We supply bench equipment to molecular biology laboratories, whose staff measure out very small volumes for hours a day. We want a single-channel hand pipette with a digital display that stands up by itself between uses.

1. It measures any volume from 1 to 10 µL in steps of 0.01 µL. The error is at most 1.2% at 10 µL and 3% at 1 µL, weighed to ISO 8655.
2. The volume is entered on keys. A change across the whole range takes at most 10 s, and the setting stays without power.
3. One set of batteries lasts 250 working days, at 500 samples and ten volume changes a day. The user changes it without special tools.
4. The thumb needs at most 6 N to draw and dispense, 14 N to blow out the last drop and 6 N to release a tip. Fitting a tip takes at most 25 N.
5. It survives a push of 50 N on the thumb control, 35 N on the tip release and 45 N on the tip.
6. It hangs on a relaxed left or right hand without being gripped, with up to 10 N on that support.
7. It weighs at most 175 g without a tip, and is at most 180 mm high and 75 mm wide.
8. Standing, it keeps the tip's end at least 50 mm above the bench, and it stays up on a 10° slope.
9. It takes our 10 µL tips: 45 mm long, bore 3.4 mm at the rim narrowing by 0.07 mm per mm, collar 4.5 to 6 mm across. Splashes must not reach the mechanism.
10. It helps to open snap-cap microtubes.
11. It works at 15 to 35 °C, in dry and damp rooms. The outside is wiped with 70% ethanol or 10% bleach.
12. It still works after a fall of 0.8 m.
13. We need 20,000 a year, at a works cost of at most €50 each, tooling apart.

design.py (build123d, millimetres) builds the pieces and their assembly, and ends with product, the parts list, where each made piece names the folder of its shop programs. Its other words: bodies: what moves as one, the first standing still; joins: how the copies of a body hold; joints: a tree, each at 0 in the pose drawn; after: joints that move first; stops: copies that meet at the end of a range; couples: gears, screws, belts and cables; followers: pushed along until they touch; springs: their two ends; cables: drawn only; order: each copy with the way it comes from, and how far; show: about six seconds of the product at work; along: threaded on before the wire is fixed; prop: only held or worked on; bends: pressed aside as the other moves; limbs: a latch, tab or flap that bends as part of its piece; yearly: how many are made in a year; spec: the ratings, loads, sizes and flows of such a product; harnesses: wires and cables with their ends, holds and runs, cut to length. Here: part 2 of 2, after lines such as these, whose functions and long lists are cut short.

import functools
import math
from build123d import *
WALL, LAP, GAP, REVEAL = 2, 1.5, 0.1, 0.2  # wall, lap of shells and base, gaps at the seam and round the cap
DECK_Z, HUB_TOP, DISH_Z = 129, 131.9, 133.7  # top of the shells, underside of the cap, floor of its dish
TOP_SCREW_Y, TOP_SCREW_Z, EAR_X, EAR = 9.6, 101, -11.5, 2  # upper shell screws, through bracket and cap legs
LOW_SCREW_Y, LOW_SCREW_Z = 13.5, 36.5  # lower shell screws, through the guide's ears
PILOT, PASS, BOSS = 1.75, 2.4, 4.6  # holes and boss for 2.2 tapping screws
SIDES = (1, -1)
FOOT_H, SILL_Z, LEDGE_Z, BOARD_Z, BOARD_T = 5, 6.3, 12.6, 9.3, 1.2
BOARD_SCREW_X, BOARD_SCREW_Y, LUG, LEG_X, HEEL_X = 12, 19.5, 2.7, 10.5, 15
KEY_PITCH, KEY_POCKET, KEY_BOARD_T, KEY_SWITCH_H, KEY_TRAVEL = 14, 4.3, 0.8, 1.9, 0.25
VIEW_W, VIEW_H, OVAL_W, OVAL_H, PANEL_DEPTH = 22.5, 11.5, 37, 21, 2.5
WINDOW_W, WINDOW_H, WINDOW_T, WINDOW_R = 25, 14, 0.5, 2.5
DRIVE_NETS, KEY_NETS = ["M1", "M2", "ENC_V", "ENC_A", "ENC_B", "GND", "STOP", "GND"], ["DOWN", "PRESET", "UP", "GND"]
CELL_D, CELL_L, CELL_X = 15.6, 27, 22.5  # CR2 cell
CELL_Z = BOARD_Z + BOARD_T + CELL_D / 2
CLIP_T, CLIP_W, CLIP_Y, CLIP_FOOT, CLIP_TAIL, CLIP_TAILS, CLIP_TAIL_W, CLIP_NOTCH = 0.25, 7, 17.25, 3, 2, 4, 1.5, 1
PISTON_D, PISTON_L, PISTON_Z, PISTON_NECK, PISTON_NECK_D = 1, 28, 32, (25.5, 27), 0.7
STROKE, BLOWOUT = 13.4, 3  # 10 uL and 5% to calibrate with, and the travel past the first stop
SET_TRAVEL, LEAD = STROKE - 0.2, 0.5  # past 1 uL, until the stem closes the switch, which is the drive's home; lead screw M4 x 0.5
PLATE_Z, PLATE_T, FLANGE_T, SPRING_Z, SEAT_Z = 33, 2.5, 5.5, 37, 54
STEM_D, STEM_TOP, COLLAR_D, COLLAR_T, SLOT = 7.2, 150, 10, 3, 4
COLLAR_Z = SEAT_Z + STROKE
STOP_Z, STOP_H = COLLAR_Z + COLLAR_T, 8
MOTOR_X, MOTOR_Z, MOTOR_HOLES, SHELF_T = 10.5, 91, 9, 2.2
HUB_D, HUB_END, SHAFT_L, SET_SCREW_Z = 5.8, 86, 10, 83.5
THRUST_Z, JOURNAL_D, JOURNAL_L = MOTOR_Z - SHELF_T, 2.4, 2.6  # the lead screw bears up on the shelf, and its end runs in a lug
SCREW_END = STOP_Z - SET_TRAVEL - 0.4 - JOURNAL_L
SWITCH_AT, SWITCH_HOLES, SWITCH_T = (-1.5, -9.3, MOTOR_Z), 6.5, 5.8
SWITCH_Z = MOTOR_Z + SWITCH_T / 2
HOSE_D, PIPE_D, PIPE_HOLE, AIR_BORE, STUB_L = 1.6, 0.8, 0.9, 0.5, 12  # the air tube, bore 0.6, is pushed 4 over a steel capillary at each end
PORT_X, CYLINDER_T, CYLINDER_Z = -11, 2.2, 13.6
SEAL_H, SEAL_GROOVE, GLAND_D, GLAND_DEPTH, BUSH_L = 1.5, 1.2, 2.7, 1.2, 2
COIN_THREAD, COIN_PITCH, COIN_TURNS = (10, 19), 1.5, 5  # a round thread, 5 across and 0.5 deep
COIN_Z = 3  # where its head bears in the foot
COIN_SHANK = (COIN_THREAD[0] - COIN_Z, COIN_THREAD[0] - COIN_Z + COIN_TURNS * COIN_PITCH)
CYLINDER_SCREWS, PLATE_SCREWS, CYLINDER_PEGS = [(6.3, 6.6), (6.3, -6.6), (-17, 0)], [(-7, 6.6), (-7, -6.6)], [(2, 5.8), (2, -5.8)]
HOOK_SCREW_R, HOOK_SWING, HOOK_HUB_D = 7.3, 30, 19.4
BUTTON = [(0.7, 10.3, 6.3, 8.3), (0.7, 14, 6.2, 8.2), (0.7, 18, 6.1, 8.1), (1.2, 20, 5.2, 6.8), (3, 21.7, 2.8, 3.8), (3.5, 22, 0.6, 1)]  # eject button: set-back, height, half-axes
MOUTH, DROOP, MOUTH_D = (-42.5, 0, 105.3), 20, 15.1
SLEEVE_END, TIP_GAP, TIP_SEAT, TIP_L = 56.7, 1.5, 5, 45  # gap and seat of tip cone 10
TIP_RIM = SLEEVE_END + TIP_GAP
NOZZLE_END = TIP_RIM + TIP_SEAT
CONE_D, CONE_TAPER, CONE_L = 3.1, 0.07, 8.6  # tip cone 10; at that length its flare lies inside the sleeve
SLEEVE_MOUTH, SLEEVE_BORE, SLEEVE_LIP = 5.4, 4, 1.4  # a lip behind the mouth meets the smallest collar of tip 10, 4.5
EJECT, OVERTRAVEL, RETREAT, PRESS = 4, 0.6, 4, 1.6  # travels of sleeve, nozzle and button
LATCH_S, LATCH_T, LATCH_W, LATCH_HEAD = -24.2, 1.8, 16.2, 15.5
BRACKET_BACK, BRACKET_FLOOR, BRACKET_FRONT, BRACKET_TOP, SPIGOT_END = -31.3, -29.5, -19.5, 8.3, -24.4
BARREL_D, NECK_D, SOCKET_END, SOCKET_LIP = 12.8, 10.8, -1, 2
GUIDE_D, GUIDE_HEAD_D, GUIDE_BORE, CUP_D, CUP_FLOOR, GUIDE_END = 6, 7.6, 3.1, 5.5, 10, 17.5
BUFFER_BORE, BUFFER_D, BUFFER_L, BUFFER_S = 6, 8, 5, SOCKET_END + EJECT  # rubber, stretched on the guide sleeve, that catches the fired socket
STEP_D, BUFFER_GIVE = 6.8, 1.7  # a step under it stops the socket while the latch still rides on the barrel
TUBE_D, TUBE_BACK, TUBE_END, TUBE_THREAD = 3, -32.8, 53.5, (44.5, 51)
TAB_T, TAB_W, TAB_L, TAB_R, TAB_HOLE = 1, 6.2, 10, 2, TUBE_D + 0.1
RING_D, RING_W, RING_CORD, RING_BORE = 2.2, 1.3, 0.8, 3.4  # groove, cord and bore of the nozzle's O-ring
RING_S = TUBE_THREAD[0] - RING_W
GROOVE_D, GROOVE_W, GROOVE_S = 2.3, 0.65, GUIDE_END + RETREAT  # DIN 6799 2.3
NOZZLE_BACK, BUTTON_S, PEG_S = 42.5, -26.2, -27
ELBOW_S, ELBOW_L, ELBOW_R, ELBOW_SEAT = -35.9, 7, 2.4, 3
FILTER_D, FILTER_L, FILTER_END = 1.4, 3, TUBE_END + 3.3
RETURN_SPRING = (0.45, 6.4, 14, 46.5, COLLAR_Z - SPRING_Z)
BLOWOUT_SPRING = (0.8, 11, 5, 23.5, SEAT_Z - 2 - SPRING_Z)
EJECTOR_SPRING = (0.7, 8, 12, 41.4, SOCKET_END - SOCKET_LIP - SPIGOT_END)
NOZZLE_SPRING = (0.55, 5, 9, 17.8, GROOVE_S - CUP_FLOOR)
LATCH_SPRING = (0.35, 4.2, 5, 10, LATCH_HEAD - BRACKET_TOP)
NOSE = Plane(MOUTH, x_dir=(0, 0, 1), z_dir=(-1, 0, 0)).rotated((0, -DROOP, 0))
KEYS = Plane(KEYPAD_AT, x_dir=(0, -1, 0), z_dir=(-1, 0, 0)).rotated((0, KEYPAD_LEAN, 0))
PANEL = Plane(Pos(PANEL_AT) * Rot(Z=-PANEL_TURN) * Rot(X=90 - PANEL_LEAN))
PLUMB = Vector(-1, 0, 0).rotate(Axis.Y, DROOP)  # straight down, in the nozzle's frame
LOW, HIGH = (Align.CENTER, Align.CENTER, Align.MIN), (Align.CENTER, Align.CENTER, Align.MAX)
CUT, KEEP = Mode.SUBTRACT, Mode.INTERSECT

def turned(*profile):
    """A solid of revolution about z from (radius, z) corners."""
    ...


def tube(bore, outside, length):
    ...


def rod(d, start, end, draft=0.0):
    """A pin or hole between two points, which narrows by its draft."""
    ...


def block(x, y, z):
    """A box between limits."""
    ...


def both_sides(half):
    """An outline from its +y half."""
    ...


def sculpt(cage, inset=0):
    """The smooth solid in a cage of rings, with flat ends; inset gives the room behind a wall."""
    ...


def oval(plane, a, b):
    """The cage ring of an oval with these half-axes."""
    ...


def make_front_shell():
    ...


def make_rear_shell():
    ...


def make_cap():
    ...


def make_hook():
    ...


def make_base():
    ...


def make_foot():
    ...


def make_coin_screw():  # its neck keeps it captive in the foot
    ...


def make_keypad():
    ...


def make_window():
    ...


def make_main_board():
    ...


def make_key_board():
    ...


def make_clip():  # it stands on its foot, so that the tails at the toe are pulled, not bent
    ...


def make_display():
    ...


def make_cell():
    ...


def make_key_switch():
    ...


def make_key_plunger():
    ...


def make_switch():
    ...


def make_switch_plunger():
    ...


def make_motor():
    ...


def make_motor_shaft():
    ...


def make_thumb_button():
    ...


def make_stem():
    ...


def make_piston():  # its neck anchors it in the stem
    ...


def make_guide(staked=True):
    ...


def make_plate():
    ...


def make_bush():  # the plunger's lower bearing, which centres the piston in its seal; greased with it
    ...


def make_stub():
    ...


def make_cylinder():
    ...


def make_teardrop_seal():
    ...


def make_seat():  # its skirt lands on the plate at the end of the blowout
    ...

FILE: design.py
def make_stop():
    with BuildPart() as stop:
        add(rod(6.8, (0, 0, 0), (0, 0, STOP_H), 0.6))
        add(block((-MOTOR_X, 0), (-SLOT / 2, SLOT / 2), (0, SLOT)))
        add([rod(4, (0, 0, 0), (0, 0, STOP_H)), rod(STEM_D + 0.4, (-MOTOR_X, 0, 0), (-MOTOR_X, 0, SLOT))], mode=CUT)
    return stop.part


def make_lead_screw():  # locked on the motor's shaft while its hub is pressed up against the thrust ring
    neck, r, end, shoulder = STOP_Z + STOP_H, HUB_D / 2, JOURNAL_D / 2, SCREW_END + JOURNAL_L
    with BuildPart() as screw:
        add(turned((0, SCREW_END), (end - 0.2, SCREW_END), (end, SCREW_END + 0.2), (end, shoulder), (1.6, shoulder), (2, shoulder + 0.4), (2, neck - 1),
                   (1.6, neck - 1), (1.6, neck), (r, neck), (r, HUB_END), (1.5, HUB_END), (1.5, MOTOR_Z - SHAFT_L - 1), (0, MOTOR_Z - SHAFT_L - 1.9)))
        add(rod(2, (0, 0, SET_SCREW_Z), (r, 0, SET_SCREW_Z)), mode=CUT)
    return screw.part


def make_thrust_ring():  # passes the returning plunger's blow from the lead screw to the guide
    return tube(3.2, HUB_D - 0.2, THRUST_Z - HUB_END)


def make_spring(wire, outside, coils, free, fitted):  # the room that the coil takes
    return tube(outside - 2 * wire, outside, fitted)


# ---- Nozzle and ejector
def bracket_pocket():
    return rod(BARREL_D + 0.55, (0, 0, BRACKET_FRONT), (0, 0, BRACKET_FLOOR), 0.7)


def make_bracket():
    with BuildPart() as bracket:
        with BuildSketch(Plane.XY.offset(BRACKET_BACK)):
            Polygon(both_sides([(BRACKET_TOP, 3), (3.5, 10), (-6, 10), (-8.3, 6.5)]), align=None)
        extrude(amount=BRACKET_FRONT - BRACKET_BACK, taper=0.6)
        with BuildSketch(Plane.XY.offset(BRACKET_BACK)):  # fork that keeps the tube's tab from turning
            with Locations(*[(3, s * (TAB_W / 2 + 0.85)) for s in SIDES]):
                Rectangle(4, 1.5)
        extrude(amount=-RETREAT - TAB_T - 0.5, taper=0.6)
        with BuildSketch(Plane(NOSE.location.inverse() * Plane.YZ.offset(EAR_X).location)):  # ears
            with Locations(*[(s * TOP_SCREW_Y, TOP_SCREW_Z + 4) for s in SIDES]):
                SlotOverall(14, 5.6, rotation=90)
            with Locations(*[(s * TOP_SCREW_Y, TOP_SCREW_Z - 0.35) for s in SIDES]):
                SlotOverall(PASS + 0.7, PASS, rotation=90, mode=CUT)
        extrude(amount=EAR / math.cos(math.radians(DROOP)), dir=(0, 0, -1))
        with BuildSketch(Plane.XY.offset(BRACKET_BACK)):  # cheeks that tie the ears to the body
            with Locations(*[(-7.6, s * 9.5) for s in SIDES]):
                Rectangle(5.4, 4.4)
        extrude(amount=5.5, taper=0.6)
        add(bracket_pocket(), mode=CUT)
        add(rod(TUBE_D + 0.3, (0, 0, BRACKET_BACK), (0, 0, BRACKET_FLOOR)), mode=CUT)
        with BuildSketch(Plane.YZ):  # slot for the latch
            with Locations((0, LATCH_S + (LATCH_T - 0.25) / 2)):
                Rectangle(LATCH_W + 0.3, LATCH_T + 0.25)
        extrude(amount=9, both=True, taper=-0.55, mode=CUT)
        add(turned((GUIDE_D / 2, BRACKET_FLOOR), (4.1, BRACKET_FLOOR), (4, SPIGOT_END), (GUIDE_D / 2, SPIGOT_END)))  # takes the guide sleeve
        add(rod(2.8, (BRACKET_TOP - 0.5, 0, PEG_S), (LATCH_HEAD - PRESS, 0, PEG_S), 1))  # spring peg, and the latch's stop
    return bracket.part


def make_latch():  # both faces run in silicone grease
    bore = BARREL_D / 2 + 0.2
    centre = bore - NECK_D / 2
    with BuildPart() as latch:
        with BuildSketch(Plane.XY.offset(LATCH_S)):
            with Locations((centre + 0.6, 0)):
                Circle(LATCH_W / 2)
                Rectangle(9.2, LATCH_W, align=(Align.MAX, Align.CENTER))
                Rectangle(LATCH_HEAD - centre, 4, align=(Align.MIN, Align.CENTER))
            chamfer(vertices().group_by(Axis.X)[0], 2)
            with Locations((centre + 0.3, 0)):
                SlotCenterToCenter(0.6, 2 * bore, mode=CUT)
        extrude(amount=LATCH_T)
        with BuildSketch(Plane.XY.offset(LATCH_S + LATCH_T)):  # head, over the spring
            with Locations((LATCH_HEAD + 0.95, 0)):
                Rectangle(2.1, 5)
        extrude(amount=-7.2, taper=0.6)
        add([rod(1, (LATCH_HEAD + 0.7, s * 2.1, LATCH_S + LATCH_T), (LATCH_HEAD + 0.7, s * 2.1, LATCH_S + LATCH_T - 7), 0.6) for s in SIDES])  # beads for the button
    return latch.part


def make_eject_button():
    with BuildPart() as button:
        add(sculpt([oval(Plane((x, 0, z)), a, b) for x, z, a, b in BUTTON]))
        for z, grow in ((BUTTON[0][1] - 1, 0.3), (LATCH_HEAD + 2, 0)):
            with BuildSketch(Plane((BUTTON[0][0], 0, z))):
                Ellipse(5 + grow, 6.7 + grow)
        loft(mode=CUT)
        with BuildSketch(Plane((-0.2, 0, LATCH_HEAD))):  # socket that grips the latch's head
            Rectangle(8.8, 6.5)
            Rectangle(7.14, 4.9, mode=CUT)
        extrude(amount=2.2)
        add(block((-1.5, 3.3), (-1.7, 1.7), (LATCH_HEAD, LATCH_HEAD + 4.2)), mode=CUT)
        add([rod(1, (-3.75, s * 2.1, LATCH_HEAD + 0.7), (3.35, s * 2.1, LATCH_HEAD + 0.7)) for s in SIDES], mode=CUT)
    return button.part


def make_socket():
    back, lip = BRACKET_FLOOR + OVERTRAVEL, SOCKET_END - SOCKET_LIP
    with BuildPart() as socket:
        add(turned((5.4, -6), (6.3, -4.95), (6.3, -4.7), (5.4, -1.8)))  # two barbs, over which the sleeve goes oval
        add(block((-7, 7), (-2.5, 2.5), (-8, 0)), mode=KEEP)
        add(turned((4.45, back), (BARREL_D / 2, back), (BARREL_D / 2, LATCH_S), (NECK_D / 2, LATCH_S), (NECK_D / 2, -9.5), (7, -9.5), (7, -8), (5.7, -8),
                   (5.7, SOCKET_END), (3.1, SOCKET_END), (3.1, lip), (4.2, lip)))
    return socket.part


def make_sleeve():
    mouth, bore = SLEEVE_MOUTH / 2, SLEEVE_BORE / 2
    with BuildPart() as sleeve:
        with BuildSketch(Plane.XZ):
            with BuildLine():
                Spline((7.1, 0), (6.2, 6), (5.7, 12), (5.3, 25), tangents=[(-0.1, 1), (-0.03, 1)])
                Spline((5.3, 25), (4.5, 33), tangents=[(-0.03, 1), (-0.03, 1)])
                Polyline((4.5, 33), (4, SLEEVE_END - 0.3), (3.7, SLEEVE_END), (mouth, SLEEVE_END), (bore, SLEEVE_END - 0.3), (bore, SLEEVE_END - SLEEVE_LIP),
                         (mouth, SLEEVE_END - SLEEVE_LIP - 0.6), (3.4, 32), (4.2, 24), (4.6, 11), (5.1, 5),
                         (5.9, 0), (6, -3.6), (6.3, -4.6), (6.3, -4.95), (6, -5.3), (6.05, -8), (7.2, -8), (7.1, 0))
            make_face()
        revolve(axis=Axis.Z)
    return sleeve.part


def make_guide_sleeve():  # its knurled head backs the buffer, its rim stops the nozzle
    step, head, r = BUFFER_S + BUFFER_GIVE, BUFFER_S + BUFFER_L, GUIDE_D / 2
    return turned((GUIDE_BORE / 2, BRACKET_FLOOR), (r - 0.5, BRACKET_FLOOR), (r, BRACKET_FLOOR + 0.5), (r, step), (STEP_D / 2, step), (STEP_D / 2, head),
                  (GUIDE_HEAD_D / 2, head), (GUIDE_HEAD_D / 2, GUIDE_END), (CUP_D / 2, GUIDE_END), (CUP_D / 2, CUP_FLOOR), (GUIDE_BORE / 2, CUP_FLOOR))


def make_extension_tube():  # thick-walled capillary, drilled out for the elbow
    r, nose, seat = TUBE_D / 2, TUBE_THREAD[1], TUBE_BACK + ELBOW_SEAT
    corners = [p for s, d, w in ((GROOVE_S, GROOVE_D, GROOVE_W), (RING_S, RING_D, RING_W)) for p in ((r, s), (d / 2, s), (d / 2, s + w), (r, s + w))]
    return turned((PIPE_HOLE / 2, TUBE_BACK), (r - 0.2, TUBE_BACK), (r, TUBE_BACK + 0.2), *corners, (r, nose - 0.3), (r - 0.3, nose), (r - 0.3, TUBE_END - 0.2),
                  (r - 0.5, TUBE_END), (AIR_BORE / 2, TUBE_END), (AIR_BORE / 2, seat), (PIPE_HOLE / 2, seat))


def make_tab():  # stops the tube against the bracket, and takes the torque of screwing the nozzle on
    with BuildPart() as tab:
        with BuildSketch():
            with Locations(((TAB_L - TAB_W) / 2, 0)):
                RectangleRounded(TAB_L, TAB_W, TAB_R)
            Circle(TAB_HOLE / 2, mode=CUT)
        extrude(amount=TAB_T)
    return tab.part


def make_elbow():
    start, knee = Vector(0, 0, TUBE_BACK + ELBOW_SEAT), Vector(0, 0, ELBOW_S)
    with BuildPart() as elbow:
        with BuildLine():
            FilletPolyline(start, knee, knee + PLUMB * ELBOW_L, radius=ELBOW_R)
        with BuildSketch(Plane(start)):
            Circle(PIPE_D / 2)
            Circle(AIR_BORE / 2, mode=CUT)
        sweep()
    return elbow.part


def make_nozzle():  # the filter lies between the tube's end and a shoulder
    (start, end), seat, bore = TUBE_THREAD, FILTER_D / 2 - 0.03, RING_BORE / 2
    return turned((bore + 0.2, NOZZLE_BACK), (2.6, NOZZLE_BACK), (2.5, NOZZLE_END - CONE_L - 0.8), ((CONE_D + CONE_TAPER * CONE_L) / 2, NOZZLE_END - CONE_L),
                  (CONE_D / 2, NOZZLE_END), (0.6, NOZZLE_END), (0.45, FILTER_END), (seat, FILTER_END), (seat, TUBE_END + 0.2), (1.25, TUBE_END - 0.15),
                  (1.25, end), (TUBE_D / 2, end), (TUBE_D / 2, start), (bore, start), (bore, NOZZLE_BACK + 0.5))


def make_tip():  # tip 10: bore 3.4 at the rim, narrowing 0.07 a mm
    return turned((1.7, 0), (3, 0), (3, 1), (2.5, 1.2), (2.35, 8), (2.2, 13), (1.6, 16), (0.4, TIP_L), (0.2, TIP_L), (1.2, 16), (1.42, 8))


# ---- Standard parts
def make_screw(d, length, head_d, head_h, socket=0):
    with BuildPart() as screw:
        Cylinder(d / 2, length, align=HIGH)
        if head_h:
            Cylinder(head_d / 2, head_h, align=LOW)
            chamfer(screw.edges().sort_by(Axis.Z)[-1], head_h / (10 if socket else 3))
        with BuildSketch(Plane.XY.offset(head_h)):
            if socket:
                RegularPolygon(socket / 2, 6, major_radius=False)
            else:
                Rectangle(d, 0.5)
                Rectangle(0.5, d)
        extrude(amount=-d / 2, mode=CUT)
    return screw.part


def make_e_clip():
    with BuildPart() as clip:
        with BuildSketch():
            Circle(3)
            Circle(GROOVE_D / 2, mode=CUT)
            Polygon((0, 1), (-3, 1.3), (-3, -1.3), (0, -1), align=None, mode=CUT)
        extrude(amount=0.6)
    return clip.part


def make_o_ring(bore, cord):
    return Solid.make_torus((bore + cord) / 2, cord / 2)


if __name__ == "__main__":
    nose, keys, flip = NOSE.location, KEYS.location, Rot(X=180)
    motor = Pos(MOTOR_X, 0, MOTOR_Z) * Rot(Z=90) * flip
    key_places = [keys * Pos(0, k * KEY_PITCH, KEY_BOARD_T - KEY_POCKET) for k in (1, 0, -1)]
    clip, key_switch, key_plunger = make_clip(), make_key_switch(), make_key_plunger()
    tapping = {length: make_screw(2.2, length, 4.2, 1.8) for length in (8, 9.5, 13)}
    cap_screw, motor_screw = make_screw(2.5, 10, 4.5, 2.5, 2), make_screw(1.6, 4, 3, 1.6, 1.5)
    assembly = Compound(children=[
        Location() * make_front_shell(),  # Front shell-1
        Location() * make_rear_shell(),  # Rear shell-1
        Location() * make_cap(),  # Cap-1
        Location() * make_hook(),  # Hook-1
        Pos(-HOOK_SCREW_R, 0, DISH_Z) * tube(2.2, 5, 0.6),  # Friction washer-1
        Pos(-HOOK_SCREW_R, 0, DISH_Z + 0.5) * tapping[8],  # Short screw-1
        *[Pos(x, y, PLATE_Z) * flip * tapping[8] for x, y in PLATE_SCREWS],  # Short screw
        *[Pos(EAR_X + 3 * EAR, s * TOP_SCREW_Y, TOP_SCREW_Z) * Rot(Y=90) * tapping[13] for s in SIDES],  # Upper screw
        *[Pos(-3, s * LOW_SCREW_Y, LOW_SCREW_Z) * Rot(Y=-90) * tapping[9.5] for s in SIDES],  # Lower screw
        Location() * make_base(),  # Base-1
        Location() * make_foot(),  # Foot-1
        Pos(LEG_X, 0, COIN_Z) * make_coin_screw(),  # Coin screw-1
        Location() * make_keypad(),  # Keypad-1
        keys * Pos(Z=-KEY_POCKET) * make_key_board(),  # Key board-1
        *[place * key_switch for place in key_places],  # Key switch
        *[place * key_plunger for place in key_places],  # Key plunger
        PANEL.location * Pos(Z=-PANEL_DEPTH - WINDOW_T) * make_window(),  # Window-1
        Location() * make_display(),  # Display-1
        Pos(Z=BOARD_Z) * make_main_board(),  # Main board-1
        *[Pos(BOARD_SCREW_X, s * BOARD_SCREW_Y, BOARD_Z + BOARD_T) * tapping[8] for s in SIDES],  # Short screw
        *[Pos(CELL_X, s * CLIP_Y, BOARD_Z + BOARD_T) * Rot(Z=90 - s * 90) * clip for s in SIDES],  # Cell clip
        Pos(CELL_X, -CELL_L / 2, CELL_Z) * Rot(X=-90) * make_cell(),  # Cell-1
        Location() * make_thumb_button(),  # Thumb button-1
        Location() * make_stem(),  # Stem-1
        Pos(Z=PISTON_Z) * make_piston(),  # Piston-1
        Location() * make_guide(),  # Guide-1
        Pos(Z=SEAT_Z) * make_seat(),  # Blowout seat-1
        Pos(Z=SPRING_Z) * make_spring(*RETURN_SPRING),  # Return spring-1
        Pos(Z=SPRING_Z) * make_spring(*BLOWOUT_SPRING),  # Blowout spring-1
        Location() * make_plate(),  # Mounting plate-1
        Pos(PORT_X, 0, PLATE_Z) * make_stub(),  # Stub-1
        Pos(Z=PLATE_Z + GLAND_DEPTH) * make_bush(),  # Piston bush-1
        Pos(Z=PLATE_Z + GLAND_DEPTH / 2) * make_o_ring(PISTON_D, 1),  # Piston O-ring-1
        Pos(Z=PLATE_Z - SEAL_GROOVE) * make_teardrop_seal(),  # Teardrop seal-1
        Pos(Z=PLATE_Z) * make_cylinder(),  # Cylinder-1
        *[Pos(x, y, PLATE_Z - CYLINDER_T) * flip * cap_screw for x, y in CYLINDER_SCREWS],  # Cylinder screw
        motor * make_motor(),  # Motor-1
        motor * make_motor_shaft(),  # Motor shaft-1
        *[Pos(MOTOR_X, s * MOTOR_HOLES / 2, MOTOR_Z - SHELF_T + 0.12) * flip * motor_screw for s in SIDES],  # Motor screw
        Pos(X=MOTOR_X) * make_lead_screw(),  # Lead screw-1
        Pos(MOTOR_X, 0, HUB_END) * make_thrust_ring(),  # Thrust ring-1
        Pos(MOTOR_X + 3, 0, SET_SCREW_Z) * Rot(Y=90) * make_screw(2, 2, 0, 0, 0.9),  # Set screw-1
        Pos(MOTOR_X, 0, STOP_Z) * make_stop(),  # Volume stop-1
        Pos(SWITCH_AT) * make_switch(),  # Switch-1
        Pos(SWITCH_AT) * make_switch_plunger(),  # Switch plunger-1
        nose * make_bracket(),  # Bracket-1
        nose * make_latch(),  # Latch-1
        nose * Pos(BRACKET_TOP, 0, PEG_S) * Rot(Y=90) * make_spring(*LATCH_SPRING),  # Latch spring-1
        nose * Pos(Z=BUTTON_S) * Rot(Y=90) * make_eject_button(),  # Eject button-1
        nose * make_socket(),  # Socket-1
        nose * Pos(Z=SPIGOT_END) * make_spring(*EJECTOR_SPRING),  # Ejector spring-1
        nose * make_guide_sleeve(),  # Guide sleeve-1
        nose * Pos(Z=BUFFER_S) * tube(BUFFER_BORE, BUFFER_D, BUFFER_L),  # Buffer-1
        nose * make_sleeve(),  # Ejector sleeve-1
        nose * make_extension_tube(),  # Extension tube-1
        nose * Pos(Z=CUP_FLOOR) * make_spring(*NOZZLE_SPRING),  # Nozzle spring-1
        nose * Pos(Z=GROOVE_S) * make_e_clip(),  # E-clip-1
        nose * Pos(Z=BRACKET_BACK - TAB_T) * make_tab(),  # Tube tab-1
        nose * make_elbow(),  # Elbow-1
        nose * Pos(Z=RING_S + RING_W / 2) * make_o_ring(RING_D, RING_CORD),  # Nozzle O-ring-1
        nose * make_nozzle(),  # Nozzle-1
        nose * Pos(Z=FILTER_END - FILTER_L) * rod(FILTER_D, (0, 0, 0), (0, 0, FILTER_L)),  # Filter-1
        nose * Pos(Z=TIP_RIM) * make_tip(),  # Tip-1
    ])


def made(folder, material, finish, **words):
    return {"folder": folder, "material": material, "finish": finish, **words}


def thread(male, d, pitch, start, end):
    return {"male": male, "d": d, "pitch": pitch, "from": list(start), "to": list(end)}


def nose_at(s, up=0):
    return list(NOSE.from_local_coords((up, 0, s)))


def put(copies, way, travel, **words):
    return {"put": copies.split(", "), "from": list(way), "travel": travel, **words}


def joint(name, kind, at, axis, limits, on="frame", **words):
    return {"name": name, "type": kind, "on": on, "moves": name, "at": list(at), "axis": list(axis), "range": limits, **words}


def act(name, moved, grip, at, by, curve):
    return {"act": name, "joint": moved, "from": curve[0][0], "to": curve[-1][0], "grip": grip, "at": list(at), "hold": "Front shell-1", "by": by, "curve": curve,
            "source": "worked"}


ORANGE, WHITE, GREY, BLACK = "#ff7f00 plastic", "#e4e4e2 plastic", "#5d5d66 plastic", "black plastic"
ACETAL, STAINLESS, STAINLESS_316 = "acetal (POM)", "stainless steel 304", "stainless steel 316"
MOTOR, SWITCH, KEY = "N20 gear motor 3 V 300 rpm 0.5 W with encoder", "long-stroke microswitch 12.8 x 6.5 x 5.8, 0.5 N, travel 2, closes at 0.8", "tact switch KMR2 4.2 x 2.8 x 1.9, 2 N"
UP, DOWN, BACK, FRONT, OUT, RISE = (0, 0, 1), (0, 0, -1), (1, 0, 0), (-1, 0, 0), NOSE.z_dir, NOSE.x_dir
TURNS = SET_TRAVEL / LEAD * 360
SWITCH_TAGS = [[SWITCH_AT[0] + x, SWITCH_AT[1] - 4, SWITCH_Z - 0.6] for x in (5.08, 0)]
KEY_NAMES = {"up key": 1, "preset key": 0, "down key": -1}
KEY_AT = {name: KEYS.from_local_coords((0, k * KEY_PITCH, 0)) for name, k in KEY_NAMES.items()}

product = {
    "name": "Self-standing digital pipette, 1 to 10 uL",
    "yearly": 20000,
    "pieces": {
        "Front shell": made("front_shell", "ABS", ORANGE),
        "Rear shell": made("rear_shell", "ABS", ORANGE),
        "Cap": made("cap", "ABS", WHITE),
        "Hook": made("hook", "PBT", WHITE),
        "Base": made("base", "ABS", WHITE),
        "Foot": made("foot", "ABS", WHITE, threads=[thread(False, 5, COIN_PITCH, (LEG_X, 0, COIN_Z), (LEG_X, 0, FOOT_H))]),
        "Coin screw": made("coin_screw", "PBT-GF30", WHITE, threads=[thread(True, 5, COIN_PITCH, *((0, 0, z) for z in COIN_SHANK))]),
        "Keypad": made("keypad", "silicone", "#8b8b98 rubber"),
        "Window": made("window", "PET", "clear"),
        "Key board": made("key_board", "FR4", "green plastic"),
        "Main board": made("main_board", "FR4", "green plastic"),
        "Cell clip": made("cell_clip", "phosphor bronze", "nickel", flexible=True),
        "Thumb button": made("thumb_button", "PBT", GREY),
        "Stem": made("stem", "PBT", GREY),
        "Piston": made("piston", STAINLESS_316, "stainless steel"),
        "Guide": made("guide", "PBT-GF30", BLACK, set=True),
        "Blowout seat": made("blowout_seat", ACETAL, WHITE),
        "Return spring": made("return_spring", STAINLESS, "stainless steel"),
        "Blowout spring": made("blowout_spring", STAINLESS, "stainless steel"),
        "Mounting plate": made("mounting_plate", "PBT-GF30", BLACK, threads=[thread(False, 5, COIN_PITCH, *((LEG_X, 0, z) for z in COIN_THREAD))]),
        "Stub": made("stub", STAINLESS_316, "stainless steel"),
        "Piston bush": made("piston_bush", ACETAL, WHITE),
        "Teardrop seal": made("teardrop_seal", "rubber FKM", "black rubber"),
        "Cylinder": made("cylinder", "PBT-GF30", BLACK),
        "Lead screw": made("lead_screw", "brass C360", "brass", threads=[thread(True, 4, LEAD, (0, 0, SCREW_END + JOURNAL_L), (0, 0, STOP_Z + STOP_H - 1))]),
        "Thrust ring": made("thrust_ring", ACETAL, WHITE),
        "Volume stop": made("volume_stop", ACETAL, WHITE, threads=[thread(False, 4, LEAD, (0, 0, 0), (0, 0, STOP_H))]),
        "Bracket": made("bracket", ACETAL, BLACK, threads=[thread(False, GUIDE_D, 0.75, (0, 0, SPIGOT_END), (0, 0, BRACKET_FLOOR))]),
        "Latch": made("latch", "acetal (POM), PTFE-filled", WHITE),
        "Latch spring": made("latch_spring", STAINLESS, "stainless steel"),
        "Eject button": made("eject_button", "PBT", GREY),
        "Socket": made("socket", ACETAL, BLACK),
        "Ejector spring": made("ejector_spring", STAINLESS, "stainless steel"),
        "Guide sleeve": made("guide_sleeve", "brass C360", "brass", threads=[thread(True, GUIDE_D, 0.75, (0, 0, BRACKET_FLOOR), (0, 0, SPIGOT_END))]),
        "Ejector sleeve": made("ejector_sleeve", "PP medical", WHITE),
        "Extension tube": made("extension_tube", STAINLESS_316, "stainless steel", threads=[thread(True, TUBE_D, 0.5, *((0, 0, s) for s in TUBE_THREAD))]),
        "Nozzle spring": made("nozzle_spring", STAINLESS, "stainless steel"),
        "Tube tab": made("tube_tab", STAINLESS, "stainless steel"),
        "Elbow": made("elbow", STAINLESS_316, "stainless steel"),
        "Nozzle": made("nozzle", "PVDF", "#3c3c40 plastic", threads=[thread(False, TUBE_D, 0.5, *((0, 0, s) for s in TUBE_THREAD))]),
        "Friction washer": {"bought": "rubber washer 2.2 x 5 x 0.6", "finish": "light grey rubber", "material": "rubber EPDM", "grams": 0.01},
        "Buffer": {"bought": "rubber sleeve 6 x 8 x 5, 80 Shore A", "finish": "black rubber", "material": "rubber EPDM", "grams": 0.13},
        "Short screw": {"bought": "TAPPING 2.2x8"},
        "Lower screw": {"bought": "TAPPING 2.2x9.5"},
        "Upper screw": {"bought": "TAPPING 2.2x13"},
        "Cylinder screw": {"bought": "ISO4762 M2.5x10"},
        "Motor screw": {"bought": "ISO4762 M1.6x4"},  # with thread lock, as is the set screw
        "Set screw": {"bought": "ISO4026 M2x2"},
        "E-clip": {"bought": "DIN6799 2.3"},
        "Piston O-ring": {"bought": "ORING 1x1", "material": "rubber FKM"},
        "Nozzle O-ring": {"bought": "ORING 2.2x0.8", "material": "rubber FKM"},
        "Motor": {"bought": MOTOR, "finish": "steel", "material": "steel", "grams": 10.5,
                  "threads": [thread(False, 1.6, 0.35, (s * MOTOR_HOLES / 2, 0, 0), (s * MOTOR_HOLES / 2, 0, -2.5)) for s in SIDES]},
        "Motor shaft": {"bought": MOTOR, "finish": "steel", "material": "steel", "grams": 1},
        "Switch": {"bought": SWITCH, "finish": BLACK, "material": "PBT", "grams": 0.6},
        "Switch plunger": {"bought": SWITCH, "finish": WHITE, "material": ACETAL, "grams": 0.01},
        "Key switch": {"bought": KEY, "finish": "steel", "material": "PA6", "grams": 0.03},
        "Key plunger": {"bought": KEY, "finish": BLACK, "material": "PA6", "grams": 0.01},
        "Display": {"bought": "four-digit LCD glass 25.5 x 14, 3 V, 12 pins", "finish": "#7f8c82 plastic", "material": "glass", "grams": 2},
        "Cell": {"bought": "CR2 lithium cell 3 V", "finish": "steel", "material": "steel", "grams": 11},
        "Filter": {"bought": "porous PE filter plug 1.4 x 3", "finish": WHITE, "material": "HDPE", "grams": 0.003},
        "Tip": {"bought": "pipette tip 10 uL, 45 long", "finish": "clear", "material": "PP medical", "grams": 0.15, "prop": True},
    },
    "bodies": {
        "frame": ["Front shell-1"],
        "plunger": ["Stem-1", "Piston-1", "Thumb button-1"],
        "blowout": ["Blowout seat-1"],
        "motor": ["Motor shaft-1", "Lead screw-1", "Set screw-1"],
        "volume": ["Volume stop-1"],
        "switch": ["Switch plunger-1"],
        "hook": ["Hook-1", "Short screw-1", "Friction washer-1"],
        "latch": ["Latch-1", "Eject button-1"],
        "ejector": ["Socket-1", "Ejector sleeve-1"],
        "nozzle": ["Extension tube-1", "E-clip-1", "Tube tab-1", "Elbow-1", "Nozzle-1", "Nozzle O-ring-1", "Filter-1"],
        "tip": ["Tip-1"],
    },
    "joins": [
        ["Stem-1", "Piston-1", "overmould"], ["Guide-1", "Switch-1", "stake"],
        ["Thumb button-1", "Stem-1", "press"], ["Eject button-1", "Latch-1", "press"],  # each also clicks over a bead 0.1 high
        ["Ejector sleeve-1", "Socket-1", "snap"], ["Filter-1", "Nozzle-1", "press"], ["Buffer-1", "Guide sleeve-1", "press"],
        ["Elbow-1", "Extension tube-1", "solder"], ["Tube tab-1", "Extension tube-1", "solder"],  # silver solder, in one heat
        ["Stub-1", "Mounting plate-1", "glue"], ["Piston bush-1", "Mounting plate-1", "press"],
        ["Keypad-1", "Base-1", "snap"], ["Key board-1", "Base-1", "glue"], ["Window-1", "Base-1", "glue"], ["Display-1", "Main board-1", "solder"],
        *[[f"Key switch-{n}", "Key board-1", "solder"] for n in (1, 2, 3)],
        *[[f"Cell clip-{n}", "Main board-1", "solder"] for n in (1, 2)],
    ],
    "bends": [["Cell clip-1", "Cell-1"], ["Cell clip-2", "Cell-1"]],
    "joints": [
        joint("plunger", "slide", (0, 0, MOTOR_Z), DOWN, [0, STROKE + BLOWOUT]),  # at smaller volumes it rests lower, under the volume stop
        joint("blowout", "slide", (0, 0, SEAT_Z), DOWN, [0, BLOWOUT]),
        joint("switch", "slide", (0, -3, SWITCH_Z), (0, -1, 0), [0, 2]),
        joint("motor", "hinge", (MOTOR_X, 0, MOTOR_Z), UP, [0, TURNS], after={"plunger": STROKE}),
        joint("volume", "slide", (MOTOR_X, 0, STOP_Z), DOWN, [0, SET_TRAVEL], after={"plunger": STROKE}),
        joint("hook", "hinge", (0, 0, HUB_TOP), UP, [-HOOK_SWING, HOOK_SWING], holds_by=["Hook-1", "Cap-1"]),  # drawn together by screw and rubber washer
        joint("latch", "slide", nose_at(LATCH_S), -RISE, [0, PRESS]),
        # Only firing needs the button: the latch then rides on the socket's barrel, and clicks in by itself on cocking
        joint("ejector", "slide", nose_at(0), OUT, [-OVERTRAVEL, EJECT], after={"latch": PRESS}, holds_by=["Latch-1", "Socket-1"]),
        joint("nozzle", "slide", nose_at(0), -OUT, [0, RETREAT]),
        joint("tip", "slide", nose_at(TIP_RIM), OUT, [0, 20], on="nozzle", loose=True, holds_by=["Tip-1", "Nozzle-1"]),  # the fired sleeve pushes it off
    ],
    # Each key sinks 0.25 on the keypad's skin, which bends all round it
    "limbs": [{"name": name, "of": "Keypad-1", "box": [list(at - Vector(2, 4, 4.5)), list(at + Vector(2.5, 4, 4.5))], "at": list(at - KEYS.y_dir * 4.5),
               "axis": [0, 1, 0], "range": [0, 3], "with": [f"Key plunger-{n}"]} for n, (name, at) in enumerate(KEY_AT.items(), 1)],
    "stops": [{"joint": name, "at": at, "between": pair} for name, at, *pair in (
        ("plunger", 0, "Stem-1", "Volume stop-1"), ("blowout", 0, "Blowout seat-1", "Guide-1"), ("blowout", BLOWOUT, "Blowout seat-1", "Mounting plate-1"),
        ("volume", 0, "Volume stop-1", "Lead screw-1"), ("volume", SET_TRAVEL, "Volume stop-1", "Guide-1"),
        ("hook", -HOOK_SWING, "Short screw-1", "Cap-1"), ("hook", HOOK_SWING, "Short screw-1", "Cap-1"),
        ("latch", 0, "Latch-1", "Socket-1"), ("latch", PRESS, "Latch-1", "Bracket-1"),
        ("ejector", -OVERTRAVEL, "Socket-1", "Bracket-1"), ("ejector", EJECT, "Socket-1", "Buffer-1"),  # which gives under the blow, as far as the step
        ("nozzle", 0, "Tube tab-1", "Bracket-1"), ("nozzle", RETREAT, "E-clip-1", "Guide sleeve-1"))],
    "couples": [{"follows": "volume", "drive": "motor", "ratio": LEAD / 360, "between": ["Volume stop-1", "Lead screw-1"]}],
    "followers": [
        {"joint": "blowout", "between": ["Blowout seat-1", "Stem-1"], "toward": -1},
        {"joint": "switch", "between": ["Switch plunger-1", "Stem-1"], "toward": -1},
    ],
    "springs": [
        {"copy": "Return spring-1", "from": ["frame", [0, 0, SPRING_Z]], "to": ["plunger", [0, 0, COLLAR_Z]]},
        {"copy": "Blowout spring-1", "from": ["frame", [0, 0, SPRING_Z]], "to": ["blowout", [0, 0, SPRING_Z + BLOWOUT_SPRING[-1]]]},
        {"copy": "Latch spring-1", "from": ["frame", nose_at(PEG_S, BRACKET_TOP)], "to": ["latch", nose_at(PEG_S, LATCH_HEAD)]},
        {"copy": "Ejector spring-1", "from": ["frame", nose_at(SPIGOT_END)], "to": ["ejector", nose_at(SOCKET_END - SOCKET_LIP)]},
        {"copy": "Nozzle spring-1", "from": ["frame", nose_at(CUP_FLOOR)], "to": ["nozzle", nose_at(GROOVE_S)]},
    ],
    "order": [
        {"group": "pump", "steps": [
            {"put": ["Guide-1"]}, {"group": "drive", "steps": [{"put": ["Lead screw-1"]}, put("Volume stop-1", DOWN, 26)]},
            {"put": ["@drive"], "path": [[0, 0, JOURNAL_L + GAP], [20, 0, 0]]}, put("Thrust ring-1", BACK, 12),
            put("Motor-1, Motor shaft-1", UP, 15), put("Motor screw-1, Motor screw-2", DOWN, 6), put("Set screw-1", BACK, 8),
            {"group": "plunger", "steps": [{"put": ["Piston-1"]}, put("Stem-1", UP, 8)]}, put("@plunger", DOWN, 120),  # the stem is moulded on
            {"put": ["Switch-1", "Switch plunger-1"], "path": [[0, 0, 8], [0, -15, 0]]},
            put("Blowout seat-1", DOWN, 25), put("Blowout spring-1", DOWN, 25), put("Return spring-1", DOWN, 40),
            {"group": "plate", "steps": [{"put": ["Mounting plate-1"]}, put("Stub-1", UP, 10)]}, put("@plate", DOWN, 15),
            put("Short screw-2, Short screw-3", DOWN, 8), put("Piston bush-1", DOWN, 6), put("Piston O-ring-1", DOWN, 5),
            {"group": "cylinder", "steps": [{"put": ["Cylinder-1"]}, put("Teardrop seal-1", UP, 3)]}, put("@cylinder", DOWN, 30),
            put("Cylinder screw-1, Cylinder screw-2, Cylinder screw-3", DOWN, 12)]},
        {"group": "ejector", "steps": [
            {"put": ["Bracket-1"]}, put("Latch spring-1", RISE, 8), put("Latch-1", RISE, 20), put("Ejector spring-1", OUT, 8),
            put("Socket-1", OUT, 30, aside={"Latch-1": list(RISE * -PRESS)}),
            {"group": "guide sleeve", "steps": [{"put": ["Guide sleeve-1"]}, put("Buffer-1", -OUT, 40)]}, put("@guide sleeve", OUT, 32),
            {"group": "tube", "steps": [{"put": ["Extension tube-1"]}, put("Tube tab-1", -OUT, 5), put("Elbow-1", -OUT, 5)]}, put("@tube", -OUT, 95),
            put("Nozzle spring-1", OUT, 50), put("E-clip-1", RISE, 10)]},
        {"put": ["Front shell-1"]}, put("@ejector", -OUT, 120), put("@pump", BACK, 50), put("Rear shell-1", BACK, 50),
        {"group": "top", "steps": [{"put": ["Cap-1"]}, put("Hook-1", DOWN, 45), put("Friction washer-1", UP, 5), put("Short screw-1", UP, 10)]},
        put("@top", UP, 55), put("Upper screw-1, Upper screw-2", BACK, 45), put("Lower screw-1, Lower screw-2", FRONT, 35),
        put("Eject button-1", RISE, 15), put("Thumb button-1", UP, 10), put("Nozzle O-ring-1", OUT, 14),
        {"group": "nozzle", "steps": [{"put": ["Nozzle-1"]}, put("Filter-1", -OUT, 12)]}, put("@nozzle", OUT, 14), put("Ejector sleeve-1", OUT, 75),
        {"group": "base", "steps": [
            {"put": ["Base-1"]}, put("Window-1", -PANEL.z_dir, 8), put("Foot-1", DOWN, 12),
            {"group": "main board", "steps": [{"put": ["Main board-1"]}, put("Display-1", UP, 5), put("Cell clip-1, Cell clip-2", UP, 5)]},
            {"put": ["@main board"], "path": [[0.3, 1.9, 0], [1.9, 0.3, 3.3], [3, 0.4, 0.9], [70, 0, 0]]}, put("Short screw-4, Short screw-5", UP, 12), put("Cell-1", UP, 20),
            {"group": "key board", "steps": [{"put": ["Key board-1"]}, *[put(f"Key switch-{n}, Key plunger-{n}", KEYS.z_dir, 3) for n in (1, 2, 3)]]},
            put("@key board", FRONT, 15), put("Keypad-1", FRONT, 15)]},
        put("@base", DOWN, 70), put("Coin screw-1", DOWN, 22), put("Tip-1", OUT, 10),
    ],
    "harnesses": [
        {"name": "Air", "after": "@pump",  # pushed on dry, and drawn from the capillaries' ends
         "ends": {"pump": {"on": "Stub-1", "by": "fitting", "at": [PORT_X, 0, PLATE_Z + STUB_L], "out": list(UP)},
                  "nozzle": {"on": "Elbow-1", "by": "fitting", "at": list(NOSE.from_local_coords(PLUMB * ELBOW_L + (0, 0, ELBOW_S))), "out": list(DOWN)}},
         "runs": [["pump", 74, [-14, 0, 75], "nozzle"]],
         "cables": [{"kind": "PU hose 1.6x0.6", "d": HOSE_D, "from": "pump", "to": "nozzle"}]},
        {"name": "Drive", "after": "@pump",
         "ends": {"board": {"board": "Main board-1", "ref": "J1"},
                  "motor": {"on": "Motor-1", "by": "lead", "at": [MOTOR_X, -6, MOTOR_Z + 26.5], "out": [0, -1, 0], "row": list(BACK), "pitch": 1},
                  "switch": {"on": "Switch-1", "by": "solder", "at": SWITCH_TAGS[1], "out": list(DOWN), "pins": dict(zip(("C", "NO"), SWITCH_TAGS))}},
         "holds": {"fork": {"by": "tape", "on": "Guide-1", "at": [3, -8, 72], "along": list(DOWN)},
                   "foot": {"by": "tape", "on": "Guide-1", "at": [6.7, -6.7, 52], "along": list(DOWN)}},
         "runs": [["motor", 55, [10, -15, 108], [10, -15, 97], "fork"], ["switch", 23, "fork"],
                  ["fork", 21, "foot", 90, [12.5, -8.7, 37], [2, -7, 21], [-16, -5, 22], [-8, -12, 27], "board"]],
         "wires": [[net, f"board.{n}", end, f"AWG32 silicone {colour}", 0.2 if net[0] == "M" else 0.01] for n, (net, end, colour) in enumerate(zip(
             DRIVE_NETS, [f"motor.{n}" for n in range(1, 7)] + ["switch.NO", "switch.C"], "red white blue yellow green black orange grey".split()), 1)]},
        {"name": "Keys", "after": "@key board",
         "ends": {"keys": {"board": "Key board-1", "ref": "J1", "out": list(-KEYS.z_dir)}, "board": {"board": "Main board-1", "ref": "J2"}},
         "runs": [["keys", 30, "board"]],
         "wires": [[net, f"keys.{n}", f"board.{n}", f"AWG32 silicone {colour}", 0.01] for n, (net, colour) in enumerate(zip(KEY_NETS, "blue green yellow black".split()), 1)]},
    ],
    "show": [
        {"move": {"preset key": 3}, "seconds": 0.2}, {"move": {"preset key": 0, "plunger": STROKE}, "seconds": 0.6},
        {"move": {"motor": 1080}, "seconds": 0.6, "steady": True}, {"move": {"motor": 0}, "seconds": 0.6, "steady": True},
        {"move": {"plunger": 0}, "seconds": 0.8}, {"move": {"plunger": STROKE + BLOWOUT}, "seconds": 0.8}, {"move": {"plunger": 0}, "seconds": 0.5},
        {"move": {"latch": PRESS}, "seconds": 0.3}, {"move": {"ejector": TIP_GAP}, "seconds": 0.15, "steady": True},
        {"move": {"ejector": EJECT, "tip": EJECT - TIP_GAP}, "seconds": 0.15, "steady": True}, {"move": {"tip": 20}, "seconds": 0.5},
        {"move": {"hook": HOOK_SWING}, "seconds": 0.6},
    ],
    "spec": {
        "size": [155, 58, 160], "grams": 155, "volts": 3, "watts": 0.6, "range_c": [15, 35],
        "mates": [["Nozzle-1", "tip cone 10"]], "wetted": ["Tip-1", "Nozzle-1", "Filter-1"], "meets": ["water", "ethanol", "bleach"],
        "flows": [{"of": "air", "bar": 0.1, "in": [0, 0, CYLINDER_Z + 2], "out": nose_at(NOZZLE_END - 1), "bore": 0.3}],
        "work": [{"drive": "motor", "by": "motor", "out": "volume", "travel": SET_TRAVEL, "newtons": 5, "rated": 15}],
        "loads": [{"joint": "plunger", "newtons": 60}, {"joint": "latch", "newtons": 40}, {"on": "Hook-1", "newtons": 12, "way": [0, 0, 1], "at": [32, 0, 135]},
                  {"on": "Bracket-1", "newtons": 50, "way": list(-OUT), "at": nose_at(BRACKET_FLOOR, 5.5)}],
        "acts": [
            act("key press", "preset key", "Keypad-1", KEY_AT["preset key"], ["dome of the key switch"], [[0, 0.2], [2, 2], [2.5, 1.4], [3, 3]]),
            act("swivel the hook", "hook", "Hook-1", (46.5, 13, 129), [["Friction washer-1", "Cap-1"], ["Hook-1", "Cap-1"]], [[0, 1.2], [HOOK_SWING, 1.2]]),
            # The tip's rim drives the sleeve back, so the push that seats it includes the cocking
            act("tip on", "tip", "Tip-1", nose_at(TIP_RIM + 4, 2.4), [["Tip-1", "Nozzle-1"], "Ejector spring-1", "Nozzle spring-1"],
                [[20, 0], [EJECT - TIP_GAP + 0.1, 0], [EJECT - TIP_GAP, 7.2], [0.7, 8], [0, 17.8]]),
            act("cock the ejector", "ejector", "Ejector sleeve-1", nose_at(40, 4.3), ["Ejector spring-1"], [[EJECT, 7.2], [0, 9]]),
            act("plunger first stop", "plunger", "Thumb button-1", (0, 0, 158.5), ["Return spring-1", ["Piston-1", "Piston O-ring-1"], "spring of the switch"],
                [[0, 2.7], [STROKE - 1.6, 4.1], [STROKE, 4.9]]),
            act("plunger blow-out", "plunger", "Thumb button-1", (0, 0, 158.5), ["Return spring-1", "Blowout spring-1", ["Piston-1", "Piston O-ring-1"]],
                [[STROKE - 0.1, 4.9], [STROKE + 0.1, 10.1], [STROKE + BLOWOUT, 12.4]]),
            act("tip eject", "latch", "Eject button-1", nose_at(BUTTON_S - 2, 21.5), ["Latch spring-1", ["Latch-1", "Socket-1"], ["Latch-1", "Bracket-1"], "grease"],
                [[0, 3.1], [1, 3.5], [1.1, 1.8], [PRESS, 2]]),
        ],
    },
}
